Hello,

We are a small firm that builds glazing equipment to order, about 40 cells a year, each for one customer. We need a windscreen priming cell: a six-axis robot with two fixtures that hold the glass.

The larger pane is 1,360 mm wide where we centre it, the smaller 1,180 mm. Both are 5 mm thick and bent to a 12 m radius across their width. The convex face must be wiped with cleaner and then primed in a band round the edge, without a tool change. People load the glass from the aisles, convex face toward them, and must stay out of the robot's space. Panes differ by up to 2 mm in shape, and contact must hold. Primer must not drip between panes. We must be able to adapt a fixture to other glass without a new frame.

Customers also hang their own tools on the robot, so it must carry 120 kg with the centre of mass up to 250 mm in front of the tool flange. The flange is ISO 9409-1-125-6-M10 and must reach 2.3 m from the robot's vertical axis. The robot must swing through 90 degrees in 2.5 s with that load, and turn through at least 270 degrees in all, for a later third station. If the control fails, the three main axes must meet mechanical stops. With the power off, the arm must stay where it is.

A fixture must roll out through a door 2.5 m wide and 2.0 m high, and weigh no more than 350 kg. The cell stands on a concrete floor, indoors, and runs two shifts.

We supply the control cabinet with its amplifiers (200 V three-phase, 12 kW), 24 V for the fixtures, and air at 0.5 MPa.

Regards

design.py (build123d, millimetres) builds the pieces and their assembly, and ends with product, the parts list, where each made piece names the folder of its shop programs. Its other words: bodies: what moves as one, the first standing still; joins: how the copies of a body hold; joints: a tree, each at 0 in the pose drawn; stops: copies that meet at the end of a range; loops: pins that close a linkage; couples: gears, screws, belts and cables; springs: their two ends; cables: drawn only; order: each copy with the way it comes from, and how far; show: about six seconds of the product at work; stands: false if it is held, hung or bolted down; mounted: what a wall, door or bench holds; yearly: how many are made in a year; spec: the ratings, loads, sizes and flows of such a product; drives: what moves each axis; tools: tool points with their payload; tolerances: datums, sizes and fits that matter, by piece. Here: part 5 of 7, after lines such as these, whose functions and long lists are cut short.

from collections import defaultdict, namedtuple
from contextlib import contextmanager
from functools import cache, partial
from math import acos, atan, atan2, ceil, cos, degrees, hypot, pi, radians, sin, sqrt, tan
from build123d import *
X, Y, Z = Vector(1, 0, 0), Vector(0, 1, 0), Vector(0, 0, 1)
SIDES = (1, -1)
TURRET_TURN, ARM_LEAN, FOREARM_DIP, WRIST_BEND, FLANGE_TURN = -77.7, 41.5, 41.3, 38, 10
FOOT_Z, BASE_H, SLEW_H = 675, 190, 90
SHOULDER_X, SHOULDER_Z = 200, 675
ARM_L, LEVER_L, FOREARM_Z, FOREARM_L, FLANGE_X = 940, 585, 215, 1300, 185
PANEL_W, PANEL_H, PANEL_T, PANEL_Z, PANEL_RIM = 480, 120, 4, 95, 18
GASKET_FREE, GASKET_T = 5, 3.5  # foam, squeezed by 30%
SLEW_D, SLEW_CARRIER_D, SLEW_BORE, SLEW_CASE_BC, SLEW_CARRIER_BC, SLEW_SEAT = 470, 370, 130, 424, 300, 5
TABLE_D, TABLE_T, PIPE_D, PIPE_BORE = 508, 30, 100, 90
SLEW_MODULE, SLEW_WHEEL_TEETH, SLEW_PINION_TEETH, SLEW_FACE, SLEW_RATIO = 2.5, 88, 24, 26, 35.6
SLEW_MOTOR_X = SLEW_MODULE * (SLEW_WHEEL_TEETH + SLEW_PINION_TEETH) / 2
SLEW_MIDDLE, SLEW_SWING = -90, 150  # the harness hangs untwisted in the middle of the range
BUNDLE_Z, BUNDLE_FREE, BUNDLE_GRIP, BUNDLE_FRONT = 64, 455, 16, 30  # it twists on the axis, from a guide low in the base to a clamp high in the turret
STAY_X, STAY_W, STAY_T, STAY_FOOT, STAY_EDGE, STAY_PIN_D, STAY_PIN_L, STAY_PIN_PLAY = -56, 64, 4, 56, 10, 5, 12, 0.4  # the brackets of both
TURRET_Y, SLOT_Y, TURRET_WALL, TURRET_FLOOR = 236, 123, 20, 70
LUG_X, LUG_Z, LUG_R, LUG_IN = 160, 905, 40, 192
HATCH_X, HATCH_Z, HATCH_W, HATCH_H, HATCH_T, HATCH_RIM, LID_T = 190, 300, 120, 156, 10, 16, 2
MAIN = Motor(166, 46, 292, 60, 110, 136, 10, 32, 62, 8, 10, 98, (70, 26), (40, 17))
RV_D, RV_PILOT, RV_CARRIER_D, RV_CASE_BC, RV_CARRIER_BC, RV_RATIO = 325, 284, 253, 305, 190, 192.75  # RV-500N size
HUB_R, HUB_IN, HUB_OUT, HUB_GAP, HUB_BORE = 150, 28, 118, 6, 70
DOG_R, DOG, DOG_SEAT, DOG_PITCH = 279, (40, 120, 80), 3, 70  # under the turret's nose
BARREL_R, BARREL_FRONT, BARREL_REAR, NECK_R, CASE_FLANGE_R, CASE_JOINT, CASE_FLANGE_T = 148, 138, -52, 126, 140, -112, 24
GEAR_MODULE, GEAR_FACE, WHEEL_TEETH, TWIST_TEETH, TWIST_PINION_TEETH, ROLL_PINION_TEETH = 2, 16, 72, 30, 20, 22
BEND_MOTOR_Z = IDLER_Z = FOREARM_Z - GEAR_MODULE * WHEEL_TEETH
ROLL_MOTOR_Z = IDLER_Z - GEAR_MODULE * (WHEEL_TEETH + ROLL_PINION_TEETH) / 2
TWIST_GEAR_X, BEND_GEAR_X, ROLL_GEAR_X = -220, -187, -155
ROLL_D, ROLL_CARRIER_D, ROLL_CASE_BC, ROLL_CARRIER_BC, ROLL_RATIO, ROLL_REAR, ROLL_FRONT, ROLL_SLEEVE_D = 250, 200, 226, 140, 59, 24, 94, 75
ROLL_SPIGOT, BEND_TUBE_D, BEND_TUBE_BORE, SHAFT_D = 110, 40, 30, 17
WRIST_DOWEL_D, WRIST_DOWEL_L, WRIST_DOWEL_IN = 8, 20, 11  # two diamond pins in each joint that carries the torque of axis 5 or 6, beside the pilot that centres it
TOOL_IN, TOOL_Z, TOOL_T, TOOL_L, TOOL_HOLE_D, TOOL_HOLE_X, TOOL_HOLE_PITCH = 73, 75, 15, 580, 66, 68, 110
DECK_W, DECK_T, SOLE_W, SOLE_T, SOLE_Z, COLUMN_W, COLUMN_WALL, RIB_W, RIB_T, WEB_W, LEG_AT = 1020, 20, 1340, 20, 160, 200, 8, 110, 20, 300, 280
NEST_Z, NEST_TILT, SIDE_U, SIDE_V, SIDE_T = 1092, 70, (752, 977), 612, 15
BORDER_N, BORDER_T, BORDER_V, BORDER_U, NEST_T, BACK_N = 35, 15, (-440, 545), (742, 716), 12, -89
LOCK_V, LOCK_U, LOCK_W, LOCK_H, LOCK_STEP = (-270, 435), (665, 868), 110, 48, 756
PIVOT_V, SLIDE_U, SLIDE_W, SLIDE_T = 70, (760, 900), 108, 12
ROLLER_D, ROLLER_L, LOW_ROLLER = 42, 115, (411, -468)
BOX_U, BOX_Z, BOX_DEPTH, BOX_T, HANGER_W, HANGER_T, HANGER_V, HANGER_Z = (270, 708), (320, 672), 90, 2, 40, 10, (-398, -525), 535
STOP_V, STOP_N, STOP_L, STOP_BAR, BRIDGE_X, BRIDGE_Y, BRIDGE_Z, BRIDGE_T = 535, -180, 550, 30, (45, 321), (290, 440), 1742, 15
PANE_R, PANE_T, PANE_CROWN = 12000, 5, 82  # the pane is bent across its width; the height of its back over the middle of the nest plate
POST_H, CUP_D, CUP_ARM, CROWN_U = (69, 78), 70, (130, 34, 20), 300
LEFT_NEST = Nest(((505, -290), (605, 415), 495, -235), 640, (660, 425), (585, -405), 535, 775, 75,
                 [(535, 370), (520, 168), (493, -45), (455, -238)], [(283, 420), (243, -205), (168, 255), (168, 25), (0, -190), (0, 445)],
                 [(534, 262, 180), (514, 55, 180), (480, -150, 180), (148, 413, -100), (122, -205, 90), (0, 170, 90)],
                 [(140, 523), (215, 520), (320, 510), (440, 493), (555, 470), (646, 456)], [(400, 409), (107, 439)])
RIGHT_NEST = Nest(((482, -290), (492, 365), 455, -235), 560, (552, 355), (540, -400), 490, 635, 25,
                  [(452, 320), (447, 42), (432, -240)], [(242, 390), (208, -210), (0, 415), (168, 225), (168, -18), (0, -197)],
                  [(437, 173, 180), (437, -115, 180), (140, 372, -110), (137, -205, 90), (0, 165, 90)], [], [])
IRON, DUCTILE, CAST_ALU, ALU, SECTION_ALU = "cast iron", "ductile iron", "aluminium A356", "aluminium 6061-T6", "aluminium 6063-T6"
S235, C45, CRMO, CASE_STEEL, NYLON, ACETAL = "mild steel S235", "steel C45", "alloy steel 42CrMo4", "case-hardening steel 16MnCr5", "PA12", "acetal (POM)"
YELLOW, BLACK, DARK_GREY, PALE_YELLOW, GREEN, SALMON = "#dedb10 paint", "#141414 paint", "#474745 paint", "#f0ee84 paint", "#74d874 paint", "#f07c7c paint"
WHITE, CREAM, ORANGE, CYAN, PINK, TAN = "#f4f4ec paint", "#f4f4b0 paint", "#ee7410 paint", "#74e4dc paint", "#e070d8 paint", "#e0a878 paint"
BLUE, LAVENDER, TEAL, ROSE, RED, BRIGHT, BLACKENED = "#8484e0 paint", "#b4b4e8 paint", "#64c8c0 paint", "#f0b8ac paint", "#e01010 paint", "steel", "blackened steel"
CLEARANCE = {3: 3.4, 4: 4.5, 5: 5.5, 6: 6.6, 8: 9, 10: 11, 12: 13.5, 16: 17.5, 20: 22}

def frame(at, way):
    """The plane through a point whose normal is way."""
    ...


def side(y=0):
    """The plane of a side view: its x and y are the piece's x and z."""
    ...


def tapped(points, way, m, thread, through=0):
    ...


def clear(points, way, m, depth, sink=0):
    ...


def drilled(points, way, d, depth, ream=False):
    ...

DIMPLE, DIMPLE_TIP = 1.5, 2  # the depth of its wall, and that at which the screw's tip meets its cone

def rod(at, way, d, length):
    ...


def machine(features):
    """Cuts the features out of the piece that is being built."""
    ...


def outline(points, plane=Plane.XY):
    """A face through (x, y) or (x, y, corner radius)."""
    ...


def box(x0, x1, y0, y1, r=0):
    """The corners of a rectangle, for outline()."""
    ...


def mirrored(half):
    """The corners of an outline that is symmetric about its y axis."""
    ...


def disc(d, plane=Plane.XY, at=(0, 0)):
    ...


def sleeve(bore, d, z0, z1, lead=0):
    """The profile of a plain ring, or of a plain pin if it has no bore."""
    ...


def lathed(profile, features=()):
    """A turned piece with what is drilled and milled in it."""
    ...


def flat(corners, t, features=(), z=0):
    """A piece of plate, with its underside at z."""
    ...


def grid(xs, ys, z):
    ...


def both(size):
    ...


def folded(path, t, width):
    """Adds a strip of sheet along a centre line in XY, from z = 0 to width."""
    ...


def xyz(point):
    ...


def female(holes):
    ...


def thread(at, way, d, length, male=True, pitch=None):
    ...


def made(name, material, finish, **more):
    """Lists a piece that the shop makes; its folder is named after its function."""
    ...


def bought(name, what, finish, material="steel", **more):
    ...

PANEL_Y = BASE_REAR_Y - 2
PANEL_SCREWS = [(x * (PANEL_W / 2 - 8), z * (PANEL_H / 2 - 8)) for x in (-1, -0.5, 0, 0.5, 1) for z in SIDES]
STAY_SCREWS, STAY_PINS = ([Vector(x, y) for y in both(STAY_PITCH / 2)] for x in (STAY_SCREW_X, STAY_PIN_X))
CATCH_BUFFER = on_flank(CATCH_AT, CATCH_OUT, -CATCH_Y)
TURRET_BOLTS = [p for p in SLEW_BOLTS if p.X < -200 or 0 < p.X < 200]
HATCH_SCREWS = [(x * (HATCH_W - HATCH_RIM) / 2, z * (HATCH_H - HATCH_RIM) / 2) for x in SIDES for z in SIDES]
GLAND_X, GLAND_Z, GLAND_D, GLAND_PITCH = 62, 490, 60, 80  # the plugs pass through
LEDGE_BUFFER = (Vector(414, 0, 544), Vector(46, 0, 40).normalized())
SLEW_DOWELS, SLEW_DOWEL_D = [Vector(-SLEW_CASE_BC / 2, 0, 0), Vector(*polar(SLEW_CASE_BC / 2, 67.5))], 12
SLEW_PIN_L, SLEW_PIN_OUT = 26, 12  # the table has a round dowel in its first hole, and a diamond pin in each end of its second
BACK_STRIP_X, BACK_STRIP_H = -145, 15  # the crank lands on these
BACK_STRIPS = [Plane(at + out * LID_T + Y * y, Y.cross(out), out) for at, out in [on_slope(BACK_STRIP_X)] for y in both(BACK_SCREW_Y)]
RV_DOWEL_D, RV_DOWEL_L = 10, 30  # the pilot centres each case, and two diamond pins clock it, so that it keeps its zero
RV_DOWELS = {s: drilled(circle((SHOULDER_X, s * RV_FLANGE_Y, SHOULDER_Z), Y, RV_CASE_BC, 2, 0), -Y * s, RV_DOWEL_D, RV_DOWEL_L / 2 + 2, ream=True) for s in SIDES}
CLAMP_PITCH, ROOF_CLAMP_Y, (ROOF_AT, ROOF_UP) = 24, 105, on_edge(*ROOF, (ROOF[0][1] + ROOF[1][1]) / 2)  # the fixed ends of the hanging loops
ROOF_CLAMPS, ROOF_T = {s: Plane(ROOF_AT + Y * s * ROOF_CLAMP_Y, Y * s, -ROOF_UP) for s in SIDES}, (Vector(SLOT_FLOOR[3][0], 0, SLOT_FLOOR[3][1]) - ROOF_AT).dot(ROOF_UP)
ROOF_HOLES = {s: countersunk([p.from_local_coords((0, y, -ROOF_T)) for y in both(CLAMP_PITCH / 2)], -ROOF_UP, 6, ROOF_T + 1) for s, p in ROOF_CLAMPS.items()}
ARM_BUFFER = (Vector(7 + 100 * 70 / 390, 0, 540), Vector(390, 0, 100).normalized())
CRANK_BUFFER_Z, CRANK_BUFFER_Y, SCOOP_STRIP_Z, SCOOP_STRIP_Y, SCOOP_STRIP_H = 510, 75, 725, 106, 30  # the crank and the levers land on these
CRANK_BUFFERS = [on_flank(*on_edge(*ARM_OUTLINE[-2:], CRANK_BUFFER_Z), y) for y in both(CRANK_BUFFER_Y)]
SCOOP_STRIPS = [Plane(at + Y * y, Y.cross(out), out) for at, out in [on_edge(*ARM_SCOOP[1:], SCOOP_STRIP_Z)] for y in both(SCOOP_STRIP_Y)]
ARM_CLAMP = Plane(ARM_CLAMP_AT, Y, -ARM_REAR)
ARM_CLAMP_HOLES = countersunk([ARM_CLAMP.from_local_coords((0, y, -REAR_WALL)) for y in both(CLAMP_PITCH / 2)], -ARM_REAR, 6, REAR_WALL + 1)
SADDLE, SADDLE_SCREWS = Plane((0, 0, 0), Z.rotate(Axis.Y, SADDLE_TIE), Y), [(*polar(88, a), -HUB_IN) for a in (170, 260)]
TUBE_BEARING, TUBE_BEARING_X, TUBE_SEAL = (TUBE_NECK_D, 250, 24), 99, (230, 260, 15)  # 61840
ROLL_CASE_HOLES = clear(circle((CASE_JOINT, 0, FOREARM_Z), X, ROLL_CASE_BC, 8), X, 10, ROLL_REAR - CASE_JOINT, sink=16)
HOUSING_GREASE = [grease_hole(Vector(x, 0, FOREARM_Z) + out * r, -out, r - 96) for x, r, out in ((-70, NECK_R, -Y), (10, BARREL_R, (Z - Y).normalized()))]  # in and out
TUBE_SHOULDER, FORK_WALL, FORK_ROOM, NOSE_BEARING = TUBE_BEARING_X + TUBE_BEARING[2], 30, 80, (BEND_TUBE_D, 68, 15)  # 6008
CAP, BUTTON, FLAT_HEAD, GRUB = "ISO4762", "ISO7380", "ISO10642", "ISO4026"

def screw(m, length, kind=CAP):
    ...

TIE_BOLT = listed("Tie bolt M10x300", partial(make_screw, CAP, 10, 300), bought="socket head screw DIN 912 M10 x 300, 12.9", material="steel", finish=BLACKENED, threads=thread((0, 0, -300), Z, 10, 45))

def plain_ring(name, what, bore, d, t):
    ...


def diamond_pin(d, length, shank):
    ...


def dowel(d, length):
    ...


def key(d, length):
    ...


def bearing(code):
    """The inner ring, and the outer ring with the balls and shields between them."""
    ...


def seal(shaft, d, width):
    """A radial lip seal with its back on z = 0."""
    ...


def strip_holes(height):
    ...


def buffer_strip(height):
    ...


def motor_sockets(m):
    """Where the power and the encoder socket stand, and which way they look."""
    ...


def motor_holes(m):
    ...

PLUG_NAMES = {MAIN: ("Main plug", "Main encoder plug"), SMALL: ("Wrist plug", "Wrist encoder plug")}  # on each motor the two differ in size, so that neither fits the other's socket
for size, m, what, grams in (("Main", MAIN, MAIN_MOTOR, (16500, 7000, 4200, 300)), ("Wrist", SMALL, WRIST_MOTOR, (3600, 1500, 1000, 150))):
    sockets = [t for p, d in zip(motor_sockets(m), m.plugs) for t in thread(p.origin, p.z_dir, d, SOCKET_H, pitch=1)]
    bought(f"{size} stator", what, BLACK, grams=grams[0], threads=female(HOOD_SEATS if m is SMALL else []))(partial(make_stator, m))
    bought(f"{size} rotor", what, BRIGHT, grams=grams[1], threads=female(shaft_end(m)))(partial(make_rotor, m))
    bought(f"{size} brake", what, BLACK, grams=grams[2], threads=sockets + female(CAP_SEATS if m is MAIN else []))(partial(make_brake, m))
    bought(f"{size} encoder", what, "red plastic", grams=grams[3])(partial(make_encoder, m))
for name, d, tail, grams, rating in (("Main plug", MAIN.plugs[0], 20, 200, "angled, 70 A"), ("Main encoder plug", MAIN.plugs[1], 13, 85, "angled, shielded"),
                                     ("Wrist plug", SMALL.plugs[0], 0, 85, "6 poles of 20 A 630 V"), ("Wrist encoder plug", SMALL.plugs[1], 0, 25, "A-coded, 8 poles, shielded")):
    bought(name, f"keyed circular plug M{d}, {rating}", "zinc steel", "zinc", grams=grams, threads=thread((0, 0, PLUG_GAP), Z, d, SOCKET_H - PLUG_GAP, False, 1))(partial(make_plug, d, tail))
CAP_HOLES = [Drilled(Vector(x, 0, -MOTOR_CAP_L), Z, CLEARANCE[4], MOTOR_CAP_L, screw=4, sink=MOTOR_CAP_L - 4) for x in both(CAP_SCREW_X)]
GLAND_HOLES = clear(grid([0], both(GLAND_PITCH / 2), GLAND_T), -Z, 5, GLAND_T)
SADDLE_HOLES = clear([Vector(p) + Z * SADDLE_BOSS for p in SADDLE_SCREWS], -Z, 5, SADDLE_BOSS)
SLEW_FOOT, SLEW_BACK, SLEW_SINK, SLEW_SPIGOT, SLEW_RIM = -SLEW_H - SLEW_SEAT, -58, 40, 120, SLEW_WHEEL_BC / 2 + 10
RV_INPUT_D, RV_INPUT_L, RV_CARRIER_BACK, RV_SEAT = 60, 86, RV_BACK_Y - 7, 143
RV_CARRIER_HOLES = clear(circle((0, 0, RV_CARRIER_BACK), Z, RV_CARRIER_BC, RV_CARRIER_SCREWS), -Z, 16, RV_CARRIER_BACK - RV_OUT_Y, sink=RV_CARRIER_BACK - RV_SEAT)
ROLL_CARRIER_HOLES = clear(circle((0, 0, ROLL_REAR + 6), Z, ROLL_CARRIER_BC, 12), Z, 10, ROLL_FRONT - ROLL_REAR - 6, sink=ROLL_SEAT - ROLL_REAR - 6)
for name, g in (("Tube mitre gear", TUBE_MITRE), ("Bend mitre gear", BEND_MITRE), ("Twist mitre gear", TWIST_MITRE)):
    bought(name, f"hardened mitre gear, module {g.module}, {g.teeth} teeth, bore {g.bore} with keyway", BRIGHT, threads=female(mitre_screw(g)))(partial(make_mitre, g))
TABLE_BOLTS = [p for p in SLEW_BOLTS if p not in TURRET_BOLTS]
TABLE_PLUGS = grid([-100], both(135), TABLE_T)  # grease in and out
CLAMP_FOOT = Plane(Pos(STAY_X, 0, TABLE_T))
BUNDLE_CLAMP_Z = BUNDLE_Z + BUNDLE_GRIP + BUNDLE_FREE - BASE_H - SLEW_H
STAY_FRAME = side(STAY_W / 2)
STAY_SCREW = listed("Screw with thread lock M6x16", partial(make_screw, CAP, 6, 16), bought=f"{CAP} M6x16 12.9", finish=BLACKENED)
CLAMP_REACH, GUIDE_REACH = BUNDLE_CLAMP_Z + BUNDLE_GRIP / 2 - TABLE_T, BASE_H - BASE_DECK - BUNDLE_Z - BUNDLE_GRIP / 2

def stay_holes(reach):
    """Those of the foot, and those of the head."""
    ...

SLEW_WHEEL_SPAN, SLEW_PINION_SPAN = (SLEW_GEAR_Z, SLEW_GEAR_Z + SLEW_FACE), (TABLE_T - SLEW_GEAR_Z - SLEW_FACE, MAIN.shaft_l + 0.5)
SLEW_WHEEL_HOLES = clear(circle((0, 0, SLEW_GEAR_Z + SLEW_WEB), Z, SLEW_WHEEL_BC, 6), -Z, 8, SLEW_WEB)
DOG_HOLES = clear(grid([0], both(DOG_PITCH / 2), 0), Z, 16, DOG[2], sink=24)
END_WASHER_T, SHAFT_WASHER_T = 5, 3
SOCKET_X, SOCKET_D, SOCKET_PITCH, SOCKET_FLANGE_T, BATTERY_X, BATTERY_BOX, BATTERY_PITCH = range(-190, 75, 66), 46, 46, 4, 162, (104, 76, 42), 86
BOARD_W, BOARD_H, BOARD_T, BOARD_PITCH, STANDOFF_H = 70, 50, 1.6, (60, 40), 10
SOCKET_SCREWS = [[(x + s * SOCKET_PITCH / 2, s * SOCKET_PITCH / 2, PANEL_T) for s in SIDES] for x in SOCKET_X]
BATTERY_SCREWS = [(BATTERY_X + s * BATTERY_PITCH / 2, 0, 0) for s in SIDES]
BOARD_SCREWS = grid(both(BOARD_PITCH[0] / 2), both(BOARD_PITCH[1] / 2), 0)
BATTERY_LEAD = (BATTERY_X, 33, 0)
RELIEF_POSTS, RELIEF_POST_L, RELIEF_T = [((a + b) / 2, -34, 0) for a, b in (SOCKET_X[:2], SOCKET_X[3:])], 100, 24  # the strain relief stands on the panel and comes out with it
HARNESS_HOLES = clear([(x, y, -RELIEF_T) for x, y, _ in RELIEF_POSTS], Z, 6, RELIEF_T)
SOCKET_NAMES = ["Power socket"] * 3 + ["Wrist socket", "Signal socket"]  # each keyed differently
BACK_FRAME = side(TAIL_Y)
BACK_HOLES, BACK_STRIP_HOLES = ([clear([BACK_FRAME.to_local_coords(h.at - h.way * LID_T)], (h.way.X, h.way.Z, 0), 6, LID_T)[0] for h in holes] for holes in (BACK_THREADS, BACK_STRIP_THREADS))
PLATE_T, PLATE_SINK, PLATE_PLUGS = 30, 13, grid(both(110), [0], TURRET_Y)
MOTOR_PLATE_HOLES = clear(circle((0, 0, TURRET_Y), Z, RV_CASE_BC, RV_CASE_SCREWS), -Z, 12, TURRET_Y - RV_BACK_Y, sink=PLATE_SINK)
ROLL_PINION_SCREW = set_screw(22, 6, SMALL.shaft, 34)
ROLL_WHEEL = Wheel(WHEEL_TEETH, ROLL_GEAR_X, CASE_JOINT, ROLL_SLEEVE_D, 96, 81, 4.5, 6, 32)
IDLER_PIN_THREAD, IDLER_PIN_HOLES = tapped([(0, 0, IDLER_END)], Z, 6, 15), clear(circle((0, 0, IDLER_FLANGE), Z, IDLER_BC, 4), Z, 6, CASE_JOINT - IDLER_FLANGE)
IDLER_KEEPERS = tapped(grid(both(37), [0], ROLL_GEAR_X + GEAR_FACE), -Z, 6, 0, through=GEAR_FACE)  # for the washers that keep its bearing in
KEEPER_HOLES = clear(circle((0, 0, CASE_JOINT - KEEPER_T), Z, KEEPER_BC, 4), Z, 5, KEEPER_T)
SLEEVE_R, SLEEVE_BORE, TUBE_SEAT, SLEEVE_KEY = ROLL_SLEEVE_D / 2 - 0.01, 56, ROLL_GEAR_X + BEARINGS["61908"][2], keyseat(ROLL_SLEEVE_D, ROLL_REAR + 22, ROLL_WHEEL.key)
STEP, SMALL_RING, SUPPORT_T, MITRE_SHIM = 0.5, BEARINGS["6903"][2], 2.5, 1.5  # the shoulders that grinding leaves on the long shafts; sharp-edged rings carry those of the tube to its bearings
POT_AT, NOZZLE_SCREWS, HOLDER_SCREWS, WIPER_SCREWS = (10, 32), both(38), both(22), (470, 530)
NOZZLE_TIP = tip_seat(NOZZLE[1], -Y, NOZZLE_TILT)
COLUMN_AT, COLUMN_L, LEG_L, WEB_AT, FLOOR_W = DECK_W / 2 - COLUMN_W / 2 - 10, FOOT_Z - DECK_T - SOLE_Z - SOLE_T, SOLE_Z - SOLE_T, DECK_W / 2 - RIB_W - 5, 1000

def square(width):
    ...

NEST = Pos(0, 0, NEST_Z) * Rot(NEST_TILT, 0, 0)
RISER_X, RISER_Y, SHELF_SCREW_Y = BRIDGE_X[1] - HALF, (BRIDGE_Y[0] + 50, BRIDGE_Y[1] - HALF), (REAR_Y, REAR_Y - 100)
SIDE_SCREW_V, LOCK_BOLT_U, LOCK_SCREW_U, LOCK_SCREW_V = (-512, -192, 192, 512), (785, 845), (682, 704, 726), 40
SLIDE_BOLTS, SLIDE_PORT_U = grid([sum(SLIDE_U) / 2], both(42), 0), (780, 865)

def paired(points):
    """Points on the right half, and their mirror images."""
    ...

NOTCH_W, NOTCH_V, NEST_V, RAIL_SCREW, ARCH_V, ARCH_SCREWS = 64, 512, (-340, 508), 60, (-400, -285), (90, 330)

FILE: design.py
HANGER_SCREW_V, SPACER_AT, BORDER_PIN = (-411, -428), paired([(675, 300), (675, -130)]), (8, 50)


BORDER_SCREWS = paired([(u, v + dv) for v, us in zip(LOCK_V, (LOCK_SCREW_U[:2], LOCK_SCREW_U[1:])) for u in us for dv in both(LOCK_SCREW_V)])
BORDER_SPARE_U = (650, 672)  # a third hole in each row
BORDER_SPARES = paired([(u, v + dv) for u, v in zip(BORDER_SPARE_U, LOCK_V) for dv in both(LOCK_SCREW_V)])


def pane_back(u):
    """The height of the pane's back over the nest plate."""
    return PANE_CROWN - u ** 2 / (2 * PANE_R)


def pane_edge(nest):
    """Half the pane's width where the pegs close on it."""
    return nest.roller_u - ROLLER_D / 2 - nest.stroke


def nest_screws(nest):
    return paired([(nest.plate_u - 18, 490), (nest.plate_u - 18, -322), (150, -322)])


def rail_frame(nest, s):
    foot, top = (Vector(s * u, v, BORDER_N + BORDER_T) for u, v in (nest.rail_foot, nest.rail_top))
    return Plane((foot + top) / 2, (top - foot).normalized() * s, Z)


def rail_length(nest):
    return round((Vector(nest.rail_top) - Vector(nest.rail_foot)).length)


def rail_screws(nest):
    return grid(both(rail_length(nest) / 2 - RAIL_SCREW), [-RAIL_FOOT + 10], 0)


RAIL_FOOT, RAIL_H, RAIL_T, ARCH_T, ARCH_LIP = 38, 44, 12, 20, 20  # the rails stay under the pane's edge
RAIL_SECTION = [(-RAIL_FOOT, 0), (30, 0), (30, 30), (22, 30), (22, RAIL_H - 8), (10, RAIL_H - 8), (10, RAIL_H), (-14, RAIL_H), (-14, RAIL_T), (-RAIL_FOOT, RAIL_T)]


def border_holes(nest):
    rails = [rail_frame(nest, s).from_local_coords(p) for s in SIDES for p in rail_screws(nest)]
    threads = [*nest_screws(nest), *((p.X, p.Y) for p in rails), *paired([(u, ARCH_V[0] + 18) for u in ARCH_SCREWS]), *paired([(LOW_ROLLER[0], v) for v in HANGER_SCREW_V])]
    return [*tapped([(u, v, 0) for u, v in threads], Z, 6, 0, through=BORDER_T), *clear([(u, v, 0) for u, v in SPACER_AT], Z, 8, BORDER_T),
            *clear([(u, v, 0) for u, v in BORDER_SCREWS + BORDER_SPARES], Z, 6, BORDER_T), *drilled([(u, v, 0) for u, v in paired(nest.pins)], Z, BORDER_PIN[0], BORDER_T, ream=True)]


def border(nest):
    (low, high, crown, arch), (wide, narrow), half = nest.window, BORDER_U, SLIDE_W / 2 + 8
    notch = pane_edge(nest) - 4
    edge = [(narrow, BORDER_V[0]), (narrow, PIVOT_V - half), (notch, PIVOT_V - half), (notch, PIVOT_V + half), (wide, PIVOT_V + half), (wide, BORDER_V[1]), (NOTCH_W / 2, BORDER_V[1]), (NOTCH_W / 2, NOTCH_V)]
    with BuildPart() as piece:
        extrude(outline(mirrored(edge)), BORDER_T)
        with BuildSketch():
            with BuildLine():
                for (u, v), middle in ((low, arch), (high, crown)):
                    ThreePointArc((u, v), (0, middle), (-u, v))
                for s in SIDES:
                    Line((s * low[0], low[1]), (s * high[0], high[1]))
            make_face()
        extrude(amount=BORDER_T, both=True, mode=Mode.SUBTRACT)
        machine(border_holes(nest))
    return piece.part


@made("Left border", ALU, SALMON)
def make_left_border():
    return border(LEFT_NEST)


@made("Right border", ALU, SALMON)
def make_right_border():
    return border(RIGHT_NEST)


CUP_SCREW, VALVE_AT, EJECTOR, EJECTOR_V, SPARE_HOLES = 105, (0, 78), (260, 40, 30), -60, paired([(290, 130), (290, 20), (370, 335)])


def cup_frame(cup):
    """The frame of a cup on the nest plate; its arm lies along +x."""
    return Pos(cup[0], cup[1]) * Rot(0, 0, cup[2])


EJECTOR_SCREWS = grid(both(EJECTOR[0] / 2 - 10), [0], 0)


def nest_holes(nest):
    at = lambda points: [(p[0], p[1], 0) for p in points]
    arms = [tuple((cup_frame(cup) * Pos(CUP_SCREW, 0)).position) for cup in paired(nest.cups)]
    return [*tapped(at(paired([*nest.low_posts, *nest.high_posts])), Z, 8, 0, through=NEST_T), *tapped(at(arms), Z, 8, 0, through=NEST_T), *clear(at(paired(nest.cups)), Z, 10, NEST_T),
            *clear(at(nest_screws(nest)), Z, 6, NEST_T), *tapped([(x, EJECTOR_V, 0) for x, *_ in EJECTOR_SCREWS], Z, 6, 0, through=NEST_T), *tapped(at([VALVE_AT]), Z, 16, 0, through=NEST_T),
            *drilled(at(SPARE_HOLES), Z, 12, NEST_T), *drilled(at(paired(nest.windows)), Z, 44, NEST_T)]


@made("Left nest plate", ALU, BLUE, threads=female(nest_holes(LEFT_NEST)))
def make_left_nest_plate():
    return flat(box(-LEFT_NEST.plate_u, LEFT_NEST.plate_u, *NEST_V), NEST_T, nest_holes(LEFT_NEST))


@made("Right nest plate", ALU, PALE_YELLOW, threads=female(nest_holes(RIGHT_NEST)))
def make_right_nest_plate():
    return flat(box(-RIGHT_NEST.plate_u, RIGHT_NEST.plate_u, *NEST_V), NEST_T, nest_holes(RIGHT_NEST))


def rail(nest):
    with BuildPart() as piece:
        extrude(outline(RAIL_SECTION, Plane.YZ), rail_length(nest) / 2, both=True)
        machine(clear(rail_screws(nest), Z, 6, RAIL_T))
    return piece.part


@made("Yellow rail", SECTION_ALU, PALE_YELLOW)
@made("White rail", SECTION_ALU, "#dcf4d0 paint")
def make_long_rail():
    return rail(LEFT_NEST)


@made("Green rail", SECTION_ALU, GREEN)
@made("Cyan rail", SECTION_ALU, CYAN)
def make_short_rail():
    return rail(RIGHT_NEST)


ARCH_END, LIP_H, LIP_SEAT, LIP_V = 30, (65, 30), 40, ARCH_V[1] - 2 * ARCH_LIP  # the lip stands above the pane, whose foot rests on it
ARCH_HOLES = clear(grid(ARCH_SCREWS, [ARCH_V[0] + 18], 0), Z, 6, ARCH_T)


def bow(u, low, end, middle, s=1):
    """The half on side s of a strip whose upper edge is an arc."""
    with BuildSketch() as sketch:
        with BuildLine():
            Polyline((-u, end), (-u, low), (u, low), (u, end))
            ThreePointArc((u, end), (0, middle), (-u, end))
        make_face()
        split(bisect_by=Plane.YZ.offset(0.5 * s), keep=Keep.TOP if s > 0 else Keep.BOTTOM)
    return sketch.sketch.face()


def arch(nest):
    with BuildPart() as piece:
        extrude(bow(nest.rail_u, ARCH_V[0], ARCH_V[0] + ARCH_END, ARCH_V[1]), ARCH_T, dir=Z)
        machine(ARCH_HOLES)
    return piece.part


def lip_holes(s):
    return clear([(s * h.at.X, h.at.Y, LIP_H[0]) for h in ARCH_HOLES], -Z, 6, LIP_H[0], sink=LIP_H[0] - LIP_SEAT)


def lip(nest, s):
    """One half of the lip: its upper edge follows the foot of the glass, and it is highest at the crown."""
    plan, front = bow(nest.rail_u, ARCH_V[0], ARCH_V[0] + ARCH_END, LIP_V, s), side(LIP_V) * bow(nest.rail_u, 0, *LIP_H[::-1], s)
    with BuildPart() as piece:
        extrude(plan, LIP_H[0], dir=Z)
        extrude(front, LIP_V - ARCH_V[0], dir=-Y, mode=Mode.INTERSECT)
        machine(lip_holes(s))
    return piece.part


@made("Left sill rail", ALU, CYAN)
def make_left_sill_rail():
    return arch(LEFT_NEST)


@made("Right sill rail", ALU, LAVENDER)
def make_right_sill_rail():
    return arch(RIGHT_NEST)


@made("Left sill lip", ACETAL, "#74e4dc plastic")
def make_left_sill_lip():
    return lip(LEFT_NEST, 1)


@made("Left mirrored lip", ACETAL, "#74e4dc plastic")
def make_left_mirrored_lip():
    return lip(LEFT_NEST, -1)


@made("Right sill lip", ACETAL, "#b4b4e8 plastic")
def make_right_sill_lip():
    return lip(RIGHT_NEST, 1)


@made("Right mirrored lip", ACETAL, "#b4b4e8 plastic")
def make_right_mirrored_lip():
    return lip(RIGHT_NEST, -1)


POST_D, POST_FOOT, STUD_L, RELIEF, REST_L, REST_R = 20, (40, 8), 24, 2.5, 26, 11


def post(height):
    """A rest for the glass, set to the pane's contour on its stud and locked by a nut; the pad is pressed on its top."""
    return [(0, -STUD_L), (4, -STUD_L, 0.8), (4, -RELIEF), (3, -RELIEF), (3, 0), (POST_FOOT[0] / 2, 0), (POST_FOOT[0] / 2, POST_FOOT[1], 1), (POST_D / 2, POST_FOOT[1]), (POST_D / 2, height - 10, 1), (0, height - 10)]


@made("Low post", ALU, CYAN, threads=thread((0, 0, -RELIEF), -Z, 8, STUD_L - RELIEF))
def make_low_post():
    return lathed(post(POST_H[0]))


@made("High post", ALU, CREAM, threads=thread((0, 0, -RELIEF), -Z, 8, STUD_L - RELIEF))
def make_high_post():
    return lathed(post(POST_H[1]))


PAD = [(POST_D / 2 - 0.04, -REST_L, 0.5), (21, -REST_L, 1), (21, -REST_L + 12, 1), (REST_R + 3, -REST_L + 12), (REST_R + 3, 0, 3), (0, 0), (0, -10), (POST_D / 2 - 0.04, -10)]


@made("Post pad", ACETAL, "#d8b088 plastic")
def make_post_pad():
    return lathed(PAD)


CUP_ARM_HOLES = [*tapped([(0, 0, 0)], Z, 10, 0, through=CUP_ARM[2]), *clear([(CUP_SCREW, 0, 0)], Z, 8, CUP_ARM[2]), *drilled([(CUP_SCREW - 35, 0, 0)], Z, 12, CUP_ARM[2])]
CUP_ARM_PLAN = box(-CUP_ARM[1] / 2, CUP_ARM[0] - CUP_ARM[1] / 2 + 8, -CUP_ARM[1] / 2, CUP_ARM[1] / 2, 8)


@made("Cup arm", ALU, "#484440 paint", threads=female(CUP_ARM_HOLES))
def make_cup_arm():
    return flat(CUP_ARM_PLAN, CUP_ARM[2], CUP_ARM_HOLES)


CUP_LIPS, CUP_STEM, CUP_PROUD, VALVE_STROKE = (47, 57), 46, 4, 5  # cups and valve are set above the pane's contour, so that it presses them
BARB_Z = -CUP_STEM - 12


def cup_height(u):
    """Where a holder's collar is locked over the nest plate."""
    return pane_back(u) + CUP_PROUD - CUP_LIPS[abs(u) < CROWN_U]


def make_cup_holder(lip):
    r = CUP_D / 2
    return lathed([(2, BARB_Z), (3, BARB_Z), (3, BARB_Z + 12), (5, BARB_Z + 12), (5, 0), (13, 0), (13, 8), (9, 8), (9, lip - 22), (r + 4, lip - 20), (r + 4, lip - 12), (2, lip - 12)])


def make_suction_cup(lip):
    r = CUP_D / 2 - 4
    return lathed([(2, lip - 12), (r - 8, lip - 12), (r, lip - 2), (r, lip), (r - 9, lip - 6), (2, lip - 7)])


for size, height in zip(("Low", "High"), CUP_LIPS):
    what = f"suction cup {CUP_D} on a sprung M10 stem with barb, {height} high"
    bought(f"{size} cup holder", what, BLACKENED, grams=160, threads=thread((0, 0, 0), -Z, 10, CUP_STEM))(partial(make_cup_holder, height))
    bought(f"{size} suction cup", what, "#6ce87c rubber", "rubber NBR", grams=30)(partial(make_suction_cup, height))


@bought("Glass valve", "plunger pilot valve M16, 2 to switch and 8 of stroke", BLACKENED, grams=240, threads=thread((0, 0, 0), -Z, 16, NEST_T))
def make_glass_valve():
    top = PANE_CROWN + VALVE_STROKE
    return lathed([(0, -NEST_T - 16), (3, -NEST_T - 16), (3, -NEST_T), (8, -NEST_T), (8, 0), (42, 0), (42, 14, 3), (28, 14), (28, 44, 3), (10, 44), (10, top, 3), (0, top)])


@bought("Ejector", "compressed-air vacuum ejector with pilot port, vacuum switch, two 24 V valves and 16-way manifold", "aluminium", "aluminium", grams=650)
def make_ejector():
    w, h, t = EJECTOR
    with BuildPart() as piece:
        extrude(outline(box(-w / 2, w / 2, -h / 2, h / 2, 4)), t)
        add([rod((x, -h / 2, t / 2), -Y, 12, 24) for x in (0, 60)])  # the plug for shop air, and the socket of the cabinet's cable
        machine(clear(EJECTOR_SCREWS, Z, 6, t))
    return piece.part


SPACER_L = BORDER_N - BACK_N - BORDER_T
SPACER, SPACER_HOLES = sleeve(0, 24, 0, SPACER_L, 1), [*tapped([(0, 0, 0)], Z, 8, 18), *tapped([(0, 0, SPACER_L)], -Z, 8, 18)]


@made("Border spacer", ALU, "aluminium")
def make_border_spacer():
    return lathed(SPACER, SPACER_HOLES)


ROLLER, ROLLER_CAP_T = sleeve(CLEARANCE[10], ROLLER_D, 0, ROLLER_L, 1), 5
ROLLER_CAP = sleeve(CLEARANCE[10], ROLLER_D, 0, ROLLER_CAP_T, 1)


@made("Centring peg", ACETAL, "#f4f4e8 plastic")
def make_centring_peg():
    return lathed(ROLLER)


@made("Peg cap", C45, BLACKENED)
def make_peg_cap():
    return lathed(ROLLER_CAP)


SLIDE_H, SLIDE_END, SLIDE_FLOOR, TABLE_W, TABLE_SCREW_U = 20, 5, 6, 60, (852, 882)  # the air slides under the peg plates
SLIDE_THREADS, TABLE_THREADS = tapped(SLIDE_BOLTS, Z, 8, 13), tapped(grid(TABLE_SCREW_U, [0], SLIDE_H + 1), -Z, 6, 10)


def table_section(u, play):
    """The table's T, across the slide."""
    a, low = TABLE_W / 2 + play, SLIDE_FLOOR - play
    return outline(mirrored([(a + 4, low), (a + 4, low + 5 + 2 * play), (a, low + 5 + 2 * play), (a, SLIDE_H + 1)]), Plane.YZ.offset(u))


def make_slide_body():
    with BuildPart() as piece:
        extrude(outline(box(*SLIDE_U, 4 - SLIDE_W / 2, SLIDE_W / 2 - 4, 3)), SLIDE_H)
        extrude(table_section(SLIDE_U[0] + SLIDE_END, 0.04), SLIDE_U[1] - SLIDE_U[0] - 2 * SLIDE_END, dir=X, mode=Mode.SUBTRACT)
        machine(SLIDE_THREADS)
    return piece.part


def make_slide_table(stroke):
    start = SLIDE_U[0] + SLIDE_END + stroke
    with BuildPart() as piece:
        extrude(table_section(start, 0), SLIDE_U[1] - SLIDE_END - start, dir=X)
        machine(TABLE_THREADS)
    return piece.part


for size, nest in (("Left", LEFT_NEST), ("Right", RIGHT_NEST)):
    what = f"guided air cylinder with a table on a ball rail, bore 20, stroke {nest.stroke}, 150 N at 0.5 MPa, with speed controllers"
    bought(f"{size} slide body", what, "aluminium", "aluminium", grams=700, threads=female(SLIDE_THREADS))(make_slide_body)
    bought(f"{size} slide table", what, BRIGHT, grams=400, threads=female(TABLE_THREADS))(partial(make_slide_table, nest.stroke))


PEG_PLATE_SPARES = grid((820, 860), both(42), 0)


def slide_holes(nest):
    lightening = grid(range(nest.roller_u + 45, 805, 38), both(26), 0)
    return [*tapped([(nest.roller_u, 0, 0)], Z, 10, 0, through=SLIDE_T), *clear(grid(TABLE_SCREW_U, [0], SLIDE_T), -Z, 6, SLIDE_T), *drilled(lightening, Z, 22, SLIDE_T),
            *drilled(PEG_PLATE_SPARES, Z, CLEARANCE[6], SLIDE_T)]


def slide(nest):
    return flat(box(nest.roller_u - ROLLER_D / 2, SLIDE_U[1], -SLIDE_W / 2, SLIDE_W / 2, 6), SLIDE_T, slide_holes(nest))


@made("Left peg plate", ALU, PALE_YELLOW)
def make_left_peg_plate():
    return slide(LEFT_NEST)


@made("Right peg plate", ALU, WHITE)
def make_right_peg_plate():
    return slide(RIGHT_NEST)


# The hangers and their boxes, in the frame of the trolley

KNEE = (NEST * Pos(0, HANGER_V[1], BORDER_N - HANGER_T / 2)).position
HANGER_FRAME = Plane.YZ.offset(-HANGER_W / 2)
HANGER_PATH = [tuple((NEST * Pos(0, HANGER_V[0], BORDER_N - HANGER_T / 2)).position)[1:], (KNEE.Y, KNEE.Z), (KNEE.Y, HANGER_Z)]
BOX_Y, BOX_SCREW_Z, HANGER_END_R = KNEE.Y + HANGER_T / 2, (HANGER_Z + 14, HANGER_Z + 42), 18
on_hanger = lambda v: HANGER_FRAME.to_local_coords((NEST * Pos(0, v, BORDER_N)).position)
INTO_HANGER = Vector(*polar(1, NEST_TILT - 90))
HANGER_HOLES = [*clear([on_hanger(v) for v in HANGER_SCREW_V], INTO_HANGER, 6, HANGER_T), *tapped([on_hanger(LOW_ROLLER[1])], INTO_HANGER, 10, 0, through=HANGER_T),
                *tapped([(BOX_Y, z, HANGER_W / 2) for z in BOX_SCREW_Z], -X, 6, 0, through=HANGER_T)]


@made("Hanger", S235, SALMON)
def make_hanger():
    with BuildPart() as piece:
        folded(HANGER_PATH, HANGER_T, HANGER_W)
        fillet(piece.edges().filter_by(Axis.X).group_by(Axis.Y)[0], HANGER_END_R)
        machine(HANGER_HOLES)
    return piece.part


BOX_W, BOX_H, BOX_OFFSET = BOX_U[1] - BOX_U[0], BOX_Z[1] - BOX_Z[0], sum(BOX_U) / 2 - LOW_ROLLER[0]
BOX_PATH = [(s * (BOX_W - BOX_T) / 2, y) for s, y in ((-1, BOX_DEPTH), (-1, BOX_T / 2), (1, BOX_T / 2), (1, BOX_DEPTH))]


def box_cutouts(s):
    """The notch for the hanger, its screw holes and two slots, as x and z on the front."""
    x = -s * BOX_OFFSET
    return [outline(box(x - 30, x + 30, BOX_SCREW_Z[1] - BOX_Z[0] + 16, BOX_H + 1)), *[disc(CLEARANCE[6], at=(x, z - BOX_Z[0])) for z in BOX_SCREW_Z],
            *[outline(box(x + dx - 2, x + dx + 2, 14, 140)) for dx in both(12)]]


def guard_box(s):
    with BuildPart() as piece:
        folded(BOX_PATH, BOX_T, BOX_H)
        for face in box_cutouts(s):
            extrude(Plane.XZ * face, 2 * BOX_T, both=True, mode=Mode.SUBTRACT)
    return piece.part


@made("Magenta box", S235, PINK)
def make_magenta_box():
    return guard_box(-1)


@made("Teal box", S235, TEAL)
def make_teal_box():
    return guard_box(1)


# The top stop, in the frame of the trolley

STOP_AT, DROP_Y = (NEST * Pos(0, STOP_V, STOP_N)).position, (BRIDGE_Y[0] - 14, BRIDGE_Y[1] + 10)
STOP_BOLTS, DROP_SCREW_Y = both(45), (BRIDGE_Y[0] + 25, sum(BRIDGE_Y) / 2, BRIDGE_Y[1] - 25)
BRIDGE_SPARES = grid([RISER_X - 90], (BRIDGE_Y[0] + 20, BRIDGE_Y[1] - 20), 0)
DROP_SPARES, DROP_CHAMFER = [*grid((350, 395), [BRIDGE_Z - 22], 0), *grid((320, 370), [BRIDGE_Z - 140], 0)], 12
BRIDGE_HOLES = [*clear([*grid([RISER_X], RISER_Y, 0), *BRIDGE_SPARES], Z, 8, BRIDGE_T), *clear(grid([BRIDGE_X[0] + BRIDGE_T / 2], DROP_SCREW_Y, 0), Z, 6, BRIDGE_T)]
STOP_SPOTS = [(NEST * Pos(0, STOP_V, STOP_N + n)).position for n in STOP_BOLTS]
DROP_HOLES = [*tapped(grid(DROP_SCREW_Y, [BRIDGE_Z], BRIDGE_T / 2), -Y, 6, 14), *clear([*((p.Y, p.Z, 0) for p in STOP_SPOTS), *DROP_SPARES], Z, 8, BRIDGE_T)]
STOP_BLOCK_T, STOP_BLOCK_HOLES = BRIDGE_X[0] - STOP_BAR / 2, clear(grid(STOP_BOLTS, [0], 0), Z, 8, BRIDGE_X[0])
STOP_BAR_HOLES = [*tapped([(STOP_BAR / 2, 0, n) for n in STOP_BOLTS], -X, 8, 0, through=STOP_BAR), *[h for s in SIDES for h in tapped([(0, 0, s * STOP_L / 2)], -Z * s, 8, 14)]]


@made("Bridge", ALU, WHITE)
def make_bridge():
    return flat(box(*BRIDGE_X, *BRIDGE_Y), BRIDGE_T, BRIDGE_HOLES)


@made("Drop plate", ALU, PINK)
def make_drop_plate():
    *corners, (y, z) = box(*DROP_Y, round(STOP_AT.Z) - 35, BRIDGE_Z)
    return flat([*corners, (y + DROP_CHAMFER, z), (y, z - DROP_CHAMFER)], BRIDGE_T, DROP_HOLES)


@made("Stop block", ALU, BLACK)
def make_stop_block():
    return flat(box(-90, 90, -25, 25), STOP_BLOCK_T, STOP_BLOCK_HOLES)


@made("Stop bar", ALU, PINK)
def make_stop_bar():
    return flat(square(STOP_BAR), STOP_L, STOP_BAR_HOLES, -STOP_L / 2)


# Putting it together. Screws and set screws on the robot go in with thread locker, and the joint faces of its grease rooms with liquid gasket; neither is drawn

PLACES, BODIES, JOINS, JOINTS, STEPS = defaultdict(list), defaultdict(list), [], [], [[]]

class Link:
    """A body, and a frame in which pieces are put on it."""

    def __init__(self, body, place):
        self.body, self.place = body, place

    def at(self, place, body=None):
        return Link(body or self.body, self.place * place)

    def along(self, at, way, turn=0, body=None):
        return self.at(frame(at, way).location * Rot(0, 0, turn), body)

    def point(self, p=(0, 0, 0)):
        return xyz((self.place * Pos(Vector(p))).position)

    def way(self, v):
        return xyz((self.place * Pos(Vector(v))).position - self.place.position)

    def add(self, name, place=Location()):
        PLACES[name].append(self.place * place)
        BODIES[self.body].append(copy := f"{name}-{len(PLACES[name])}")
        return copy

    def step(self, copies, way=None, travel=0, **more):
        STEPS[-1].append({"put": copies, **({"from": self.way(way), "travel": travel} if way else {}), **more})

    def put(self, name, place=Location(), way=None, travel=0, **joins):
        """Puts a copy on, coming from way; press= and weld= name the copies that it is joined to."""
        self.step([copy := self.add(name, place)], way, travel)
        JOINS.extend([copy, other, kind] for kind, others in joins.items() for other in ([others] if isinstance(others, str) else others))
        return copy

    def screws(self, name, seats, out, *further):
        """Screws whose heads bear on these points; further moves lead on from above their holes."""
        copies, travel = [self.add(name, frame(p, out).location) for p in seats], int(name.split("x")[-1]) + 12
        if further:
            self.step(copies, path=[self.way(move) for move in (out * travel, *further)])
        else:
            self.step(copies, out, travel)

    def fasten(self, holes, length, kind=CAP, over=0, further=()):
        """A screw into each clearance hole, from the side that it was drilled from."""
        holes = [h for h in holes if h.screw]
        self.screws(screw(holes[0].screw, length, kind), [h.at + h.way * (h.sink - over) for h in holes], -holes[0].way, *further)

    def plugs(self, mouths, out):
        self.step([self.add("Grease plug", frame(p, out).location) for p in mouths], out, 22)

    def grease(self, holes):
        for hole in holes:
            self.plugs([hole.at + hole.way], -hole.way)

    def pins(self, holes, into, seam=0, head_first=False, travel=25, size=(WRIST_DOWEL_D, WRIST_DOWEL_L, WRIST_DOWEL_IN)):
        """A pair of diamond pins, relieved toward each other. Their heads start at the seam, which lies so far past the mouths of the holes."""
        for hole, other in zip(holes, reversed(holes)):
            seat = Plane(hole.at + hole.way * seam, other.at - hole.at, hole.way if head_first else -hole.way)
            self.put(diamond_pin(*size), seat.location, -hole.way, travel, press=into)

    def buffer(self, at, out):
        self.put("Stop buffer", frame(at, out).location, out, 20)

    def strip(self, plane, height, length):
        seat = self.at(plane.location)
        seat.put(buffer_strip(height), way=Z, travel=20)
        seat.fasten(strip_holes(height), length)

    def washer(self, at, out, m, length, kind=CAP):
        """A thick washer under a screw, that keeps something on a shaft or in a bore."""
        name, t = ("End washer", END_WASHER_T) if m == 10 else ("Shaft washer", SHAFT_WASHER_T)
        self.put(name, frame(at, out).location, out, 10)
        self.screws(screw(m, length, kind), [Vector(at) + out * t], out)

    def lock(self, holes, bore, length, seat=DIMPLE_TIP):
        """A set screw whose tip bears on the shaft, in a dimple if the shop makes that shaft."""
        hole = holes[0]
        self.screws(screw(hole.tap, length, GRUB), [Vector(seat - bore / 2 - length, 0, hole.at.Z)], -X)

    def key(self, d, z, length):
        self.put(key(d, length), Pos(0, 0, z), X, 12)

    def rings(self, code, z, inner, way, travel, shaft=None, seat=None):
        """A bearing from z upward, its outer ring on this body and its inner ring on another."""
        names = bearing(code)
        copies = [self.at(Location(), inner).add(names[0], Pos(0, 0, z)), self.add(names[1], Pos(0, 0, z))]
        self.step(copies, way, travel)
        JOINS.extend([ring, other, "press"] for ring, other in zip(copies, (shaft, seat)) if other)
        return copies

    @contextmanager
    def group(self, name, way=None, travel=0):
        """What is put on within is built aside, and then comes from way."""
        STEPS.append([])
        yield
        steps = STEPS.pop()
        STEPS[-1].append({"group": name, "steps": steps})
        self.step(["@" + name], way, travel)

    def joint(self, name, on, axis=Z, span=None, kind="hinge", **more):
        JOINTS.append({"name": name, "type": kind, "on": on, "moves": self.body, "at": self.point(), "axis": self.way(axis), **({"range": span} if span else {}), **more})


CELL = Link("cell", Location())
BASE = CELL.at(Pos(0, 0, FOOT_Z))
TURRET = BASE.at(Pos(0, 0, BASE_H + SLEW_H) * Rot(0, 0, TURRET_TURN), "turret")
SHOULDER = TURRET.at(Pos(SHOULDER_X, 0, SHOULDER_Z))
ARM = SHOULDER.at(Rot(0, ARM_LEAN, 0), "lower arm")
CRANK = SHOULDER.at(Rot(0, FOREARM_DIP, 0), "crank")
ROD = CRANK.at(Pos(-LEVER_L, 0, 0) * Rot(0, ARM_LEAN - FOREARM_DIP, 0), "rod")
ELBOW = ARM.at(Pos(0, 0, ARM_L) * Rot(0, FOREARM_DIP - ARM_LEAN, 0), "elbow")
FOREARM = ELBOW.at(Pos(0, 0, FOREARM_Z), "forearm")
WRIST = FOREARM.at(Pos(FOREARM_L, 0, 0) * Rot(0, WRIST_BEND, 0), "wrist")
FLANGE = WRIST.along((0, 0, 0), X, FLANGE_TURN, "flange")
TOOL = FLANGE.at(Pos(0, 0, FLANGE_X))
PRIMER_TIP = TOOL.at(Pos(*POT_AT, TOOL_L) * NOZZLE_TIP.location)
PANEL_FACE = BASE.at(Plane((0, PANEL_Y, PANEL_Z), -X, Y).location)
STRAIN_RELIEF = PANEL_FACE.at(Pos(0, 0, GASKET_T - RELIEF_POST_L))
BUNDLE_FOOT, BUNDLE_HEAD = BASE.at(Pos(0, 0, BUNDLE_Z) * Rot(0, 0, SLEW_MIDDLE)), TURRET.at(Pos(0, 0, BUNDLE_CLAMP_Z))
COUPLES, LOOPS, SPRINGS, STOPS, MOTORS, SLIDES = [], [], [], [], {}, {}


def couple(follows, drive, ratio, between, **more):
    COUPLES.append({"follows": follows, "drive": drive, "ratio": ratio, "between": between, **more})


def put_motor(axis, link, m, pinion, end):
    """A motor with its plugs, and its pinion held on the keyed shaft by a screw at end."""
    size, rotor = "Main" if m is MAIN else "Wrist", link.at(Rot(0, 0, pinion[1]), axis + " rotor")
    parts = [link.add(f"{size} stator"), rotor.add(f"{size} rotor"), link.add(f"{size} brake"), link.add(f"{size} encoder")]
    link.step(parts)
    rotor.joint(axis + " motor", link.body)
    for plug, socket in zip(PLUG_NAMES[m], motor_sockets(m)):
        link.put(plug, socket.location, socket.z_dir, 20)
    MOTORS[axis] = (link, m, parts[:2])
    put_pinion(rotor, m, pinion[0], end)


def put_pinion(rotor, m, name, end):
    rotor.put(name, way=Z, travel=m.shaft_l)
    if name == "Roll pinion":
        return rotor.lock(ROLL_PINION_SCREW, m.shaft, 8, seat=0)
    length = lambda seat: max(16, 5 * round((seat - m.shaft_l + 1.8 * m.end_thread) / 5))
    if name == "Arm reducer input gear":
        return rotor.screws(screw(m.end_thread, length(end)), [(0, 0, end)], Z)
    rotor.washer((0, 0, end), Z, m.end_thread, length(end + (END_WASHER_T if m is MAIN else SHAFT_WASHER_T)), CAP if m is MAIN else BUTTON)


def close_main_motor(link):
    link.screws(TIE_BOLT, [h.at + Z * h.sink for h in motor_holes(MAIN)], -Z)
    cap = link.at(Pos(0, 0, -MAIN.length))
    cap.put("Motor cap", way=-Z, travel=40)
    cap.fasten(CAP_HOLES, 12)


def build_pedestal():
    columns = [Rot(0, 0, a) for a in (0, 90, 180, 270)]
    anchor = CELL.put("Anchor plate")
    legs = [CELL.put("Leg", turn * Pos(LEG_AT, LEG_AT, SOLE_T), Z, 20, weld=anchor) for turn in columns]
    sole = CELL.put("Sole plate", Pos(0, 0, SOLE_Z), Z, 20, weld=legs)
    uprights = []
    for turn in columns:
        face = CELL.at(turn * Pos(0, 0, SOLE_Z + SOLE_T))
        uprights.append(face.put("Column", Pos(COLUMN_AT, COLUMN_AT, 0), Z, 20, weld=sole))
        uprights.append(web := face.put("Web", Plane((WEB_AT + RIB_T / 2, 0, 0), Z, -X).location, Z, 20, weld=sole))
        uprights.append(face.put("Rib", Plane((WEB_AT + RIB_T / 2, -RIB_T / 2, 0), Z, Y).location, X, 30, weld=[sole, web]))
    CELL.put("Deck", Pos(0, 0, FOOT_Z - DECK_T), Z, 20, weld=uprights)


def build_panel():
    PANEL_FACE.put("Panel gasket", way=Z, travel=20)
    panel = PANEL_FACE.at(Pos(0, 0, GASKET_T))
    with panel.group("connector panel", Z, 150):
        panel.put("Connector panel")
        for name, x, seats in zip(SOCKET_NAMES, SOCKET_X, SOCKET_SCREWS):
            panel.put(name, Pos(x, 0, PANEL_T), Z, 40)
            panel.screws(screw(4, 8), [Vector(p) + Z * SOCKET_FLANGE_T for p in seats], Z)
        panel.put("Lead grommet", Pos(BATTERY_LEAD), -Z, 15, press="Connector panel-1")
        panel.put("Battery box", Pos(BATTERY_X, 0, PANEL_T), Z, 20)
        panel.screws(screw(4, 12), BATTERY_SCREWS, -Z)
        board = panel.at(Pos(BATTERY_X, 0, 0) * Rot(180, 0, 0))
        board.step([board.add("Board spacer", Pos(p)) for p in BOARD_SCREWS], Z, 15)
        board.put("Backup board", Pos(0, 0, STANDOFF_H), Z, 15)
        board.screws(screw(3, 6), [(x, y, STANDOFF_H + BOARD_T) for x, y, _ in BOARD_SCREWS], Z)
        panel.step([panel.add("Clamp post", Pos(p)) for p in RELIEF_POSTS], -Z, 20)
        panel.screws(screw(6, 16), [Vector(p) + Z * PANEL_T for p in RELIEF_POSTS], Z)
        STRAIN_RELIEF.put("Harness clamp", way=-Z, travel=20)
        STRAIN_RELIEF.fasten(HARNESS_HOLES, 35, BUTTON)
    panel.screws(screw(5, 16), [(x, y, PANEL_T) for x, y in PANEL_SCREWS], Z)


def put_stay(foot, into, name, reach, block, seat):
    """A bracket of the harness takes its block aside, and goes onto two dowels."""
    for p in STAY_PINS:
        foot.put(dowel(STAY_PIN_D, STAY_PIN_L), Pos(p + Z * (STAY_T - STAY_PIN_L)), Z, 20, press=into)
    bracket, (foot_holes, head_holes) = foot.at(STAY_FRAME.location), stay_holes(reach)
    with foot.group(block.lower(), Z, 300):
        bracket.put(name)
        seat.put(block, way=X, travel=20)
        bracket.screws(STAY_SCREW, [h.at for h in head_holes if h.screw], -X)
    bracket.screws(STAY_SCREW, [h.at for h in foot_holes if h.screw], Y)


def build_turret():
    table = TURRET.put("Table")
    TURRET.plugs(TABLE_PLUGS, Z)
    first, second = SLEW_DOWELS
    TURRET.put(dowel(SLEW_DOWEL_D, 55), Pos(first - Z * SLEW_PIN_OUT), Z, 60, press=table)
    for z, out in ((0, -Z), (TABLE_T, Z)):
        TURRET.put(diamond_pin(SLEW_DOWEL_D, SLEW_PIN_L, SLEW_PIN_L - SLEW_PIN_OUT), Plane(second + Z * z, first - second, out).location, out, 25, press=table)
    TURRET.put("Cable pipe", way=Z, travel=150, press=table)
    motor = TURRET.along((SLEW_MOTOR_X, 0, TABLE_T), -Z)
    with motor.group("J1 motor", -Z, 90):
        put_motor("J1", motor, MAIN, ("Slew pinion", 180 / SLEW_PINION_TEETH), SLEW_PINION_SPAN[1])
    close_main_motor(motor)
    wheel, fixed = TURRET.at(Location(), "slew wheel"), TURRET.at(Rot(0, 0, -TURRET_TURN), "cell")
    with TURRET.group("J1 reducer", -Z, 120):
        TURRET.step([TURRET.add("Slew reducer case"), carrier := fixed.add("Slew reducer carrier"), wheel.add("Slew reducer input")])
        wheel.put("Slew wheel", way=Z, travel=40)
        wheel.fasten(SLEW_WHEEL_HOLES, 30)
        fixed.put(seal(PIPE_D, SLEW_BORE, 12), Pos(0, 0, SLEW_FOOT + 1), -Z, 25, press=carrier)
    seats = lambda points: [p + Z * (SLEW_SINK + 3 - SLEW_H) for p in points]
    TURRET.screws(screw(12, 70), seats(TABLE_BOLTS), -Z)
    TURRET.put("Turret", way=Z, travel=380)
    TURRET.screws(screw(12, 100), seats(TURRET_BOLTS), -Z)
    wheel.joint("J1 wheel", "turret")
    couple("J1 wheel", "J1", -SLEW_RATIO, ["Slew reducer input-1", "Slew reducer case-1"], unit=True)
    couple("J1 motor", "J1 wheel", SLEW_WHEEL_TEETH / SLEW_PINION_TEETH, ["Slew pinion-1", "Slew wheel-1"])
    TURRET.put("Harness grommet", way=Z, travel=50, press="Turret-1")
    for s, seat in ROOF_CLAMPS.items():
        moves = (-Z * 70, -Y * s * ROOF_CLAMP_Y, -X * 190, Z * 250)
        TURRET.step([TURRET.add("Turret clamp", seat.location)], path=[TURRET.way(move) for move in moves])
        TURRET.fasten(ROOF_HOLES[s], 35, FLAT_HEAD, -0.2)
    put_stay(TURRET.at(CLAMP_FOOT.location), table, "Clamp bracket", CLAMP_REACH, "Bundle clamp", BUNDLE_HEAD)
    back = TURRET.at(BACK_FRAME.location)
    back.put("Back cover", way=-BACK_HOLES[0].way, travel=60)
    for pair in zip(BACK_HOLES[::2], BACK_HOLES[1::2]):
        back.fasten(pair, 12, BUTTON)
    for plane in BACK_STRIPS:
        TURRET.strip(plane, BACK_STRIP_H, 20)
    TURRET.buffer(*LEDGE_BUFFER)
    TURRET.buffer(*CATCH_BUFFER)
    dog = TURRET.at(Pos(DOG_R, 0, DOG_SEAT - DOG[2]))
    dog.put("Slew dog", way=-Z, travel=20)
    dog.fasten(DOG_HOLES, 80)
    for s in SIDES:
        hatch = TURRET.at(Plane((HATCH_X, s * TURRET_Y, HATCH_Z), X, Y * s).location)
        hatch.put("Hatch lid", way=Z, travel=20)
        hatch.put("Hatch frame", Pos(0, 0, LID_T), Z, 20)
        hatch.screws(screw(5, 25, BUTTON), [(x, y, LID_T + HATCH_T) for x, y in HATCH_SCREWS], Z)
        gland = TURRET.along((GLAND_X, s * TURRET_Y, GLAND_Z), Y * s)
        gland.put("Cable gland", way=Z, travel=20)
        gland.fasten(GLAND_HOLES, 20, BUTTON)
        TURRET.put("Lug pin", frame((LUG_X, 0, LUG_Z), Y * s).location, Y * s, 60, press="Turret-1")
        TURRET.washer((LUG_X, s * LUG_IN, LUG_Z), -Y * s, 10, 20, BUTTON)


def build_shoulder():
    with ARM.group("lower arm and crank", Z, 450):
        arm = ARM.put("Lower arm")
        for seat in (ARM_BUFFER, *CRANK_BUFFERS):
            ARM.buffer(*seat)
        for plane in SCOOP_STRIPS:
            ARM.strip(plane, SCOOP_STRIP_H, 16)
        ARM.put("Arm clamp", ARM_CLAMP.location, Z, 520)
        ARM.fasten(ARM_CLAMP_HOLES, 35, FLAT_HEAD, -0.2)
        saddle = ARM.at(SADDLE.location)
        drum = saddle.put("Cable saddle", way=Z, travel=200)
        saddle.fasten(SADDLE_HOLES, 16)
        saddle.step([strap := saddle.add("Cable tie")], in_place="tied")
        JOINS.append([strap, drum, "tie"])
        CRANK.along((0, 0, 0), Y).rings("6020", HUB_IN, ARM.body, Z, 40, shaft=arm)
        CRANK.put("Crank", way=Y, travel=240)
    for axis, link, s in (("J2", ARM, -1), ("J3", CRANK, 1)):
        fixed, hub = SHOULDER.along((0, 0, 0), Y * s), link.along((0, 0, 0), Y * s)
        TURRET.pins(RV_DOWELS[s], "Turret-1", travel=90, size=(RV_DOWEL_D, RV_DOWEL_L, RV_DOWEL_L // 2))
        fixed.step([fixed.add("Arm reducer case"), carrier := hub.add("Arm reducer carrier")], Z, 170)
        hub.fasten(RV_CARRIER_HOLES, 80, further=[Z * 300])
        fixed.put("Motor plate", way=Z, travel=40)
        fixed.fasten(MOTOR_PLATE_HOLES, 70)
        fixed.plugs(PLATE_PLUGS, Z)
        motor = SHOULDER.along((0, s * TURRET_Y, 0), -Y * s, 45 * (s - 1))
        with motor.group(axis + " motor", -Z, 120):
            put_motor(axis, motor, MAIN, ("Arm reducer input gear", 0), RV_INPUT_L)
        close_main_motor(motor)
        couple(axis + " motor", axis, -s * RV_RATIO, [f"Arm reducer input gear-{len(PLACES['Arm reducer input gear'])}", carrier], unit=True)


def build_roll():
    """The forearm with its reducer and bearing goes into the housing, and the sleeve that drives it."""
    fixed, tube, sleeve = ELBOW.along((0, 0, FOREARM_Z), X), FOREARM.along((0, 0, 0), X), ELBOW.along((0, 0, FOREARM_Z), X, -90, "roll sleeve")
    housing = ELBOW.put("Elbow housing")
    ELBOW.grease(HOUSING_GREASE)
    pilot = ELBOW.along((0, 0, ROLL_MOTOR_Z), X).rings("61906", CASE_JOINT, "J4 rotor", -Z, 25, seat=housing)
    JOINS.append([pilot[0], "Roll pinion-1", "press"])
    with fixed.group("forearm", Z, 140):
        forearm = FOREARM.put("Forearm")
        tube.put("Wear sleeve", Pos(0, 0, TUBE_SHOULDER), -Z, 60, press=forearm)
        fixed.step([lip := fixed.add(seal(*TUBE_SEAL), Pos(0, 0, BARREL_FRONT) * Rot(180, 0, 0))], -Z, 60)
        rings = fixed.rings("61840", TUBE_BEARING_X, FOREARM.body, -Z, 40, shaft=forearm)
        fixed.step([fixed.add("Roll reducer case"), tube.add("Roll reducer carrier"), sleeve.add("Roll reducer input")], -Z, 25)
        tube.fasten(ROLL_CARRIER_HOLES, 80)
    JOINS.extend([part, housing, "press"] for part in (lip, rings[1]))
    ELBOW.fasten(ROLL_CASE_HOLES, 140)
    with sleeve.group("roll sleeve", -Z, 200):
        shaft = sleeve.put("Roll sleeve")
        sleeve.key(ROLL_SLEEVE_D, SLEEVE_KEY.at.Z, ROLL_WHEEL.key)
    fixed.rings("61815", CASE_JOINT, sleeve.body, -Z, 60, shaft)
    fixed.put("Bearing keeper", way=-Z, travel=50)
    fixed.fasten(KEEPER_HOLES, 12, BUTTON)
    put_wheel(sleeve, "Roll wheel", ROLL_WHEEL)
    idler = ELBOW.along((0, 0, IDLER_Z), X, 90 + 180 / WHEEL_TEETH, "idler")
    stud = ELBOW.along((0, 0, IDLER_Z), X)
    pin = stud.put("Idler pin", way=-Z, travel=45)
    stud.fasten(IDLER_PIN_HOLES, 20)
    with idler.group("idler", -Z, 30):
        idler.put("Idler")
        JOINS.append([idler.rings("6205", ROLL_GEAR_X, ELBOW.body, Z, 25, seat="Idler-1")[0], pin, "press"])
        for hole in IDLER_KEEPERS:
            idler.washer(hole.at, Z, 6, 16, BUTTON)
    stud.washer((0, 0, ROLL_GEAR_X), -Z, 6, 16, BUTTON)
    sleeve.joint("J4 sleeve", ELBOW.body)
    idler.joint("J4 idler", ELBOW.body)
    couple("J4 sleeve", "J4", ROLL_RATIO, ["Roll reducer input-1", "Roll reducer carrier-1"], unit=True)
    couple("J4 idler", "J4 sleeve", -1, ["Idler-1", "Roll wheel-1"])
    couple("J4 motor", "J4 idler", -WHEEL_TEETH / ROLL_PINION_TEETH, ["Roll pinion-1", "Idler-1"])
    return sleeve


MITRE_SHIM_RING = plain_ring("Mitre shim", "shim ring DIN 988", SHAFT_D, 21, MITRE_SHIM)
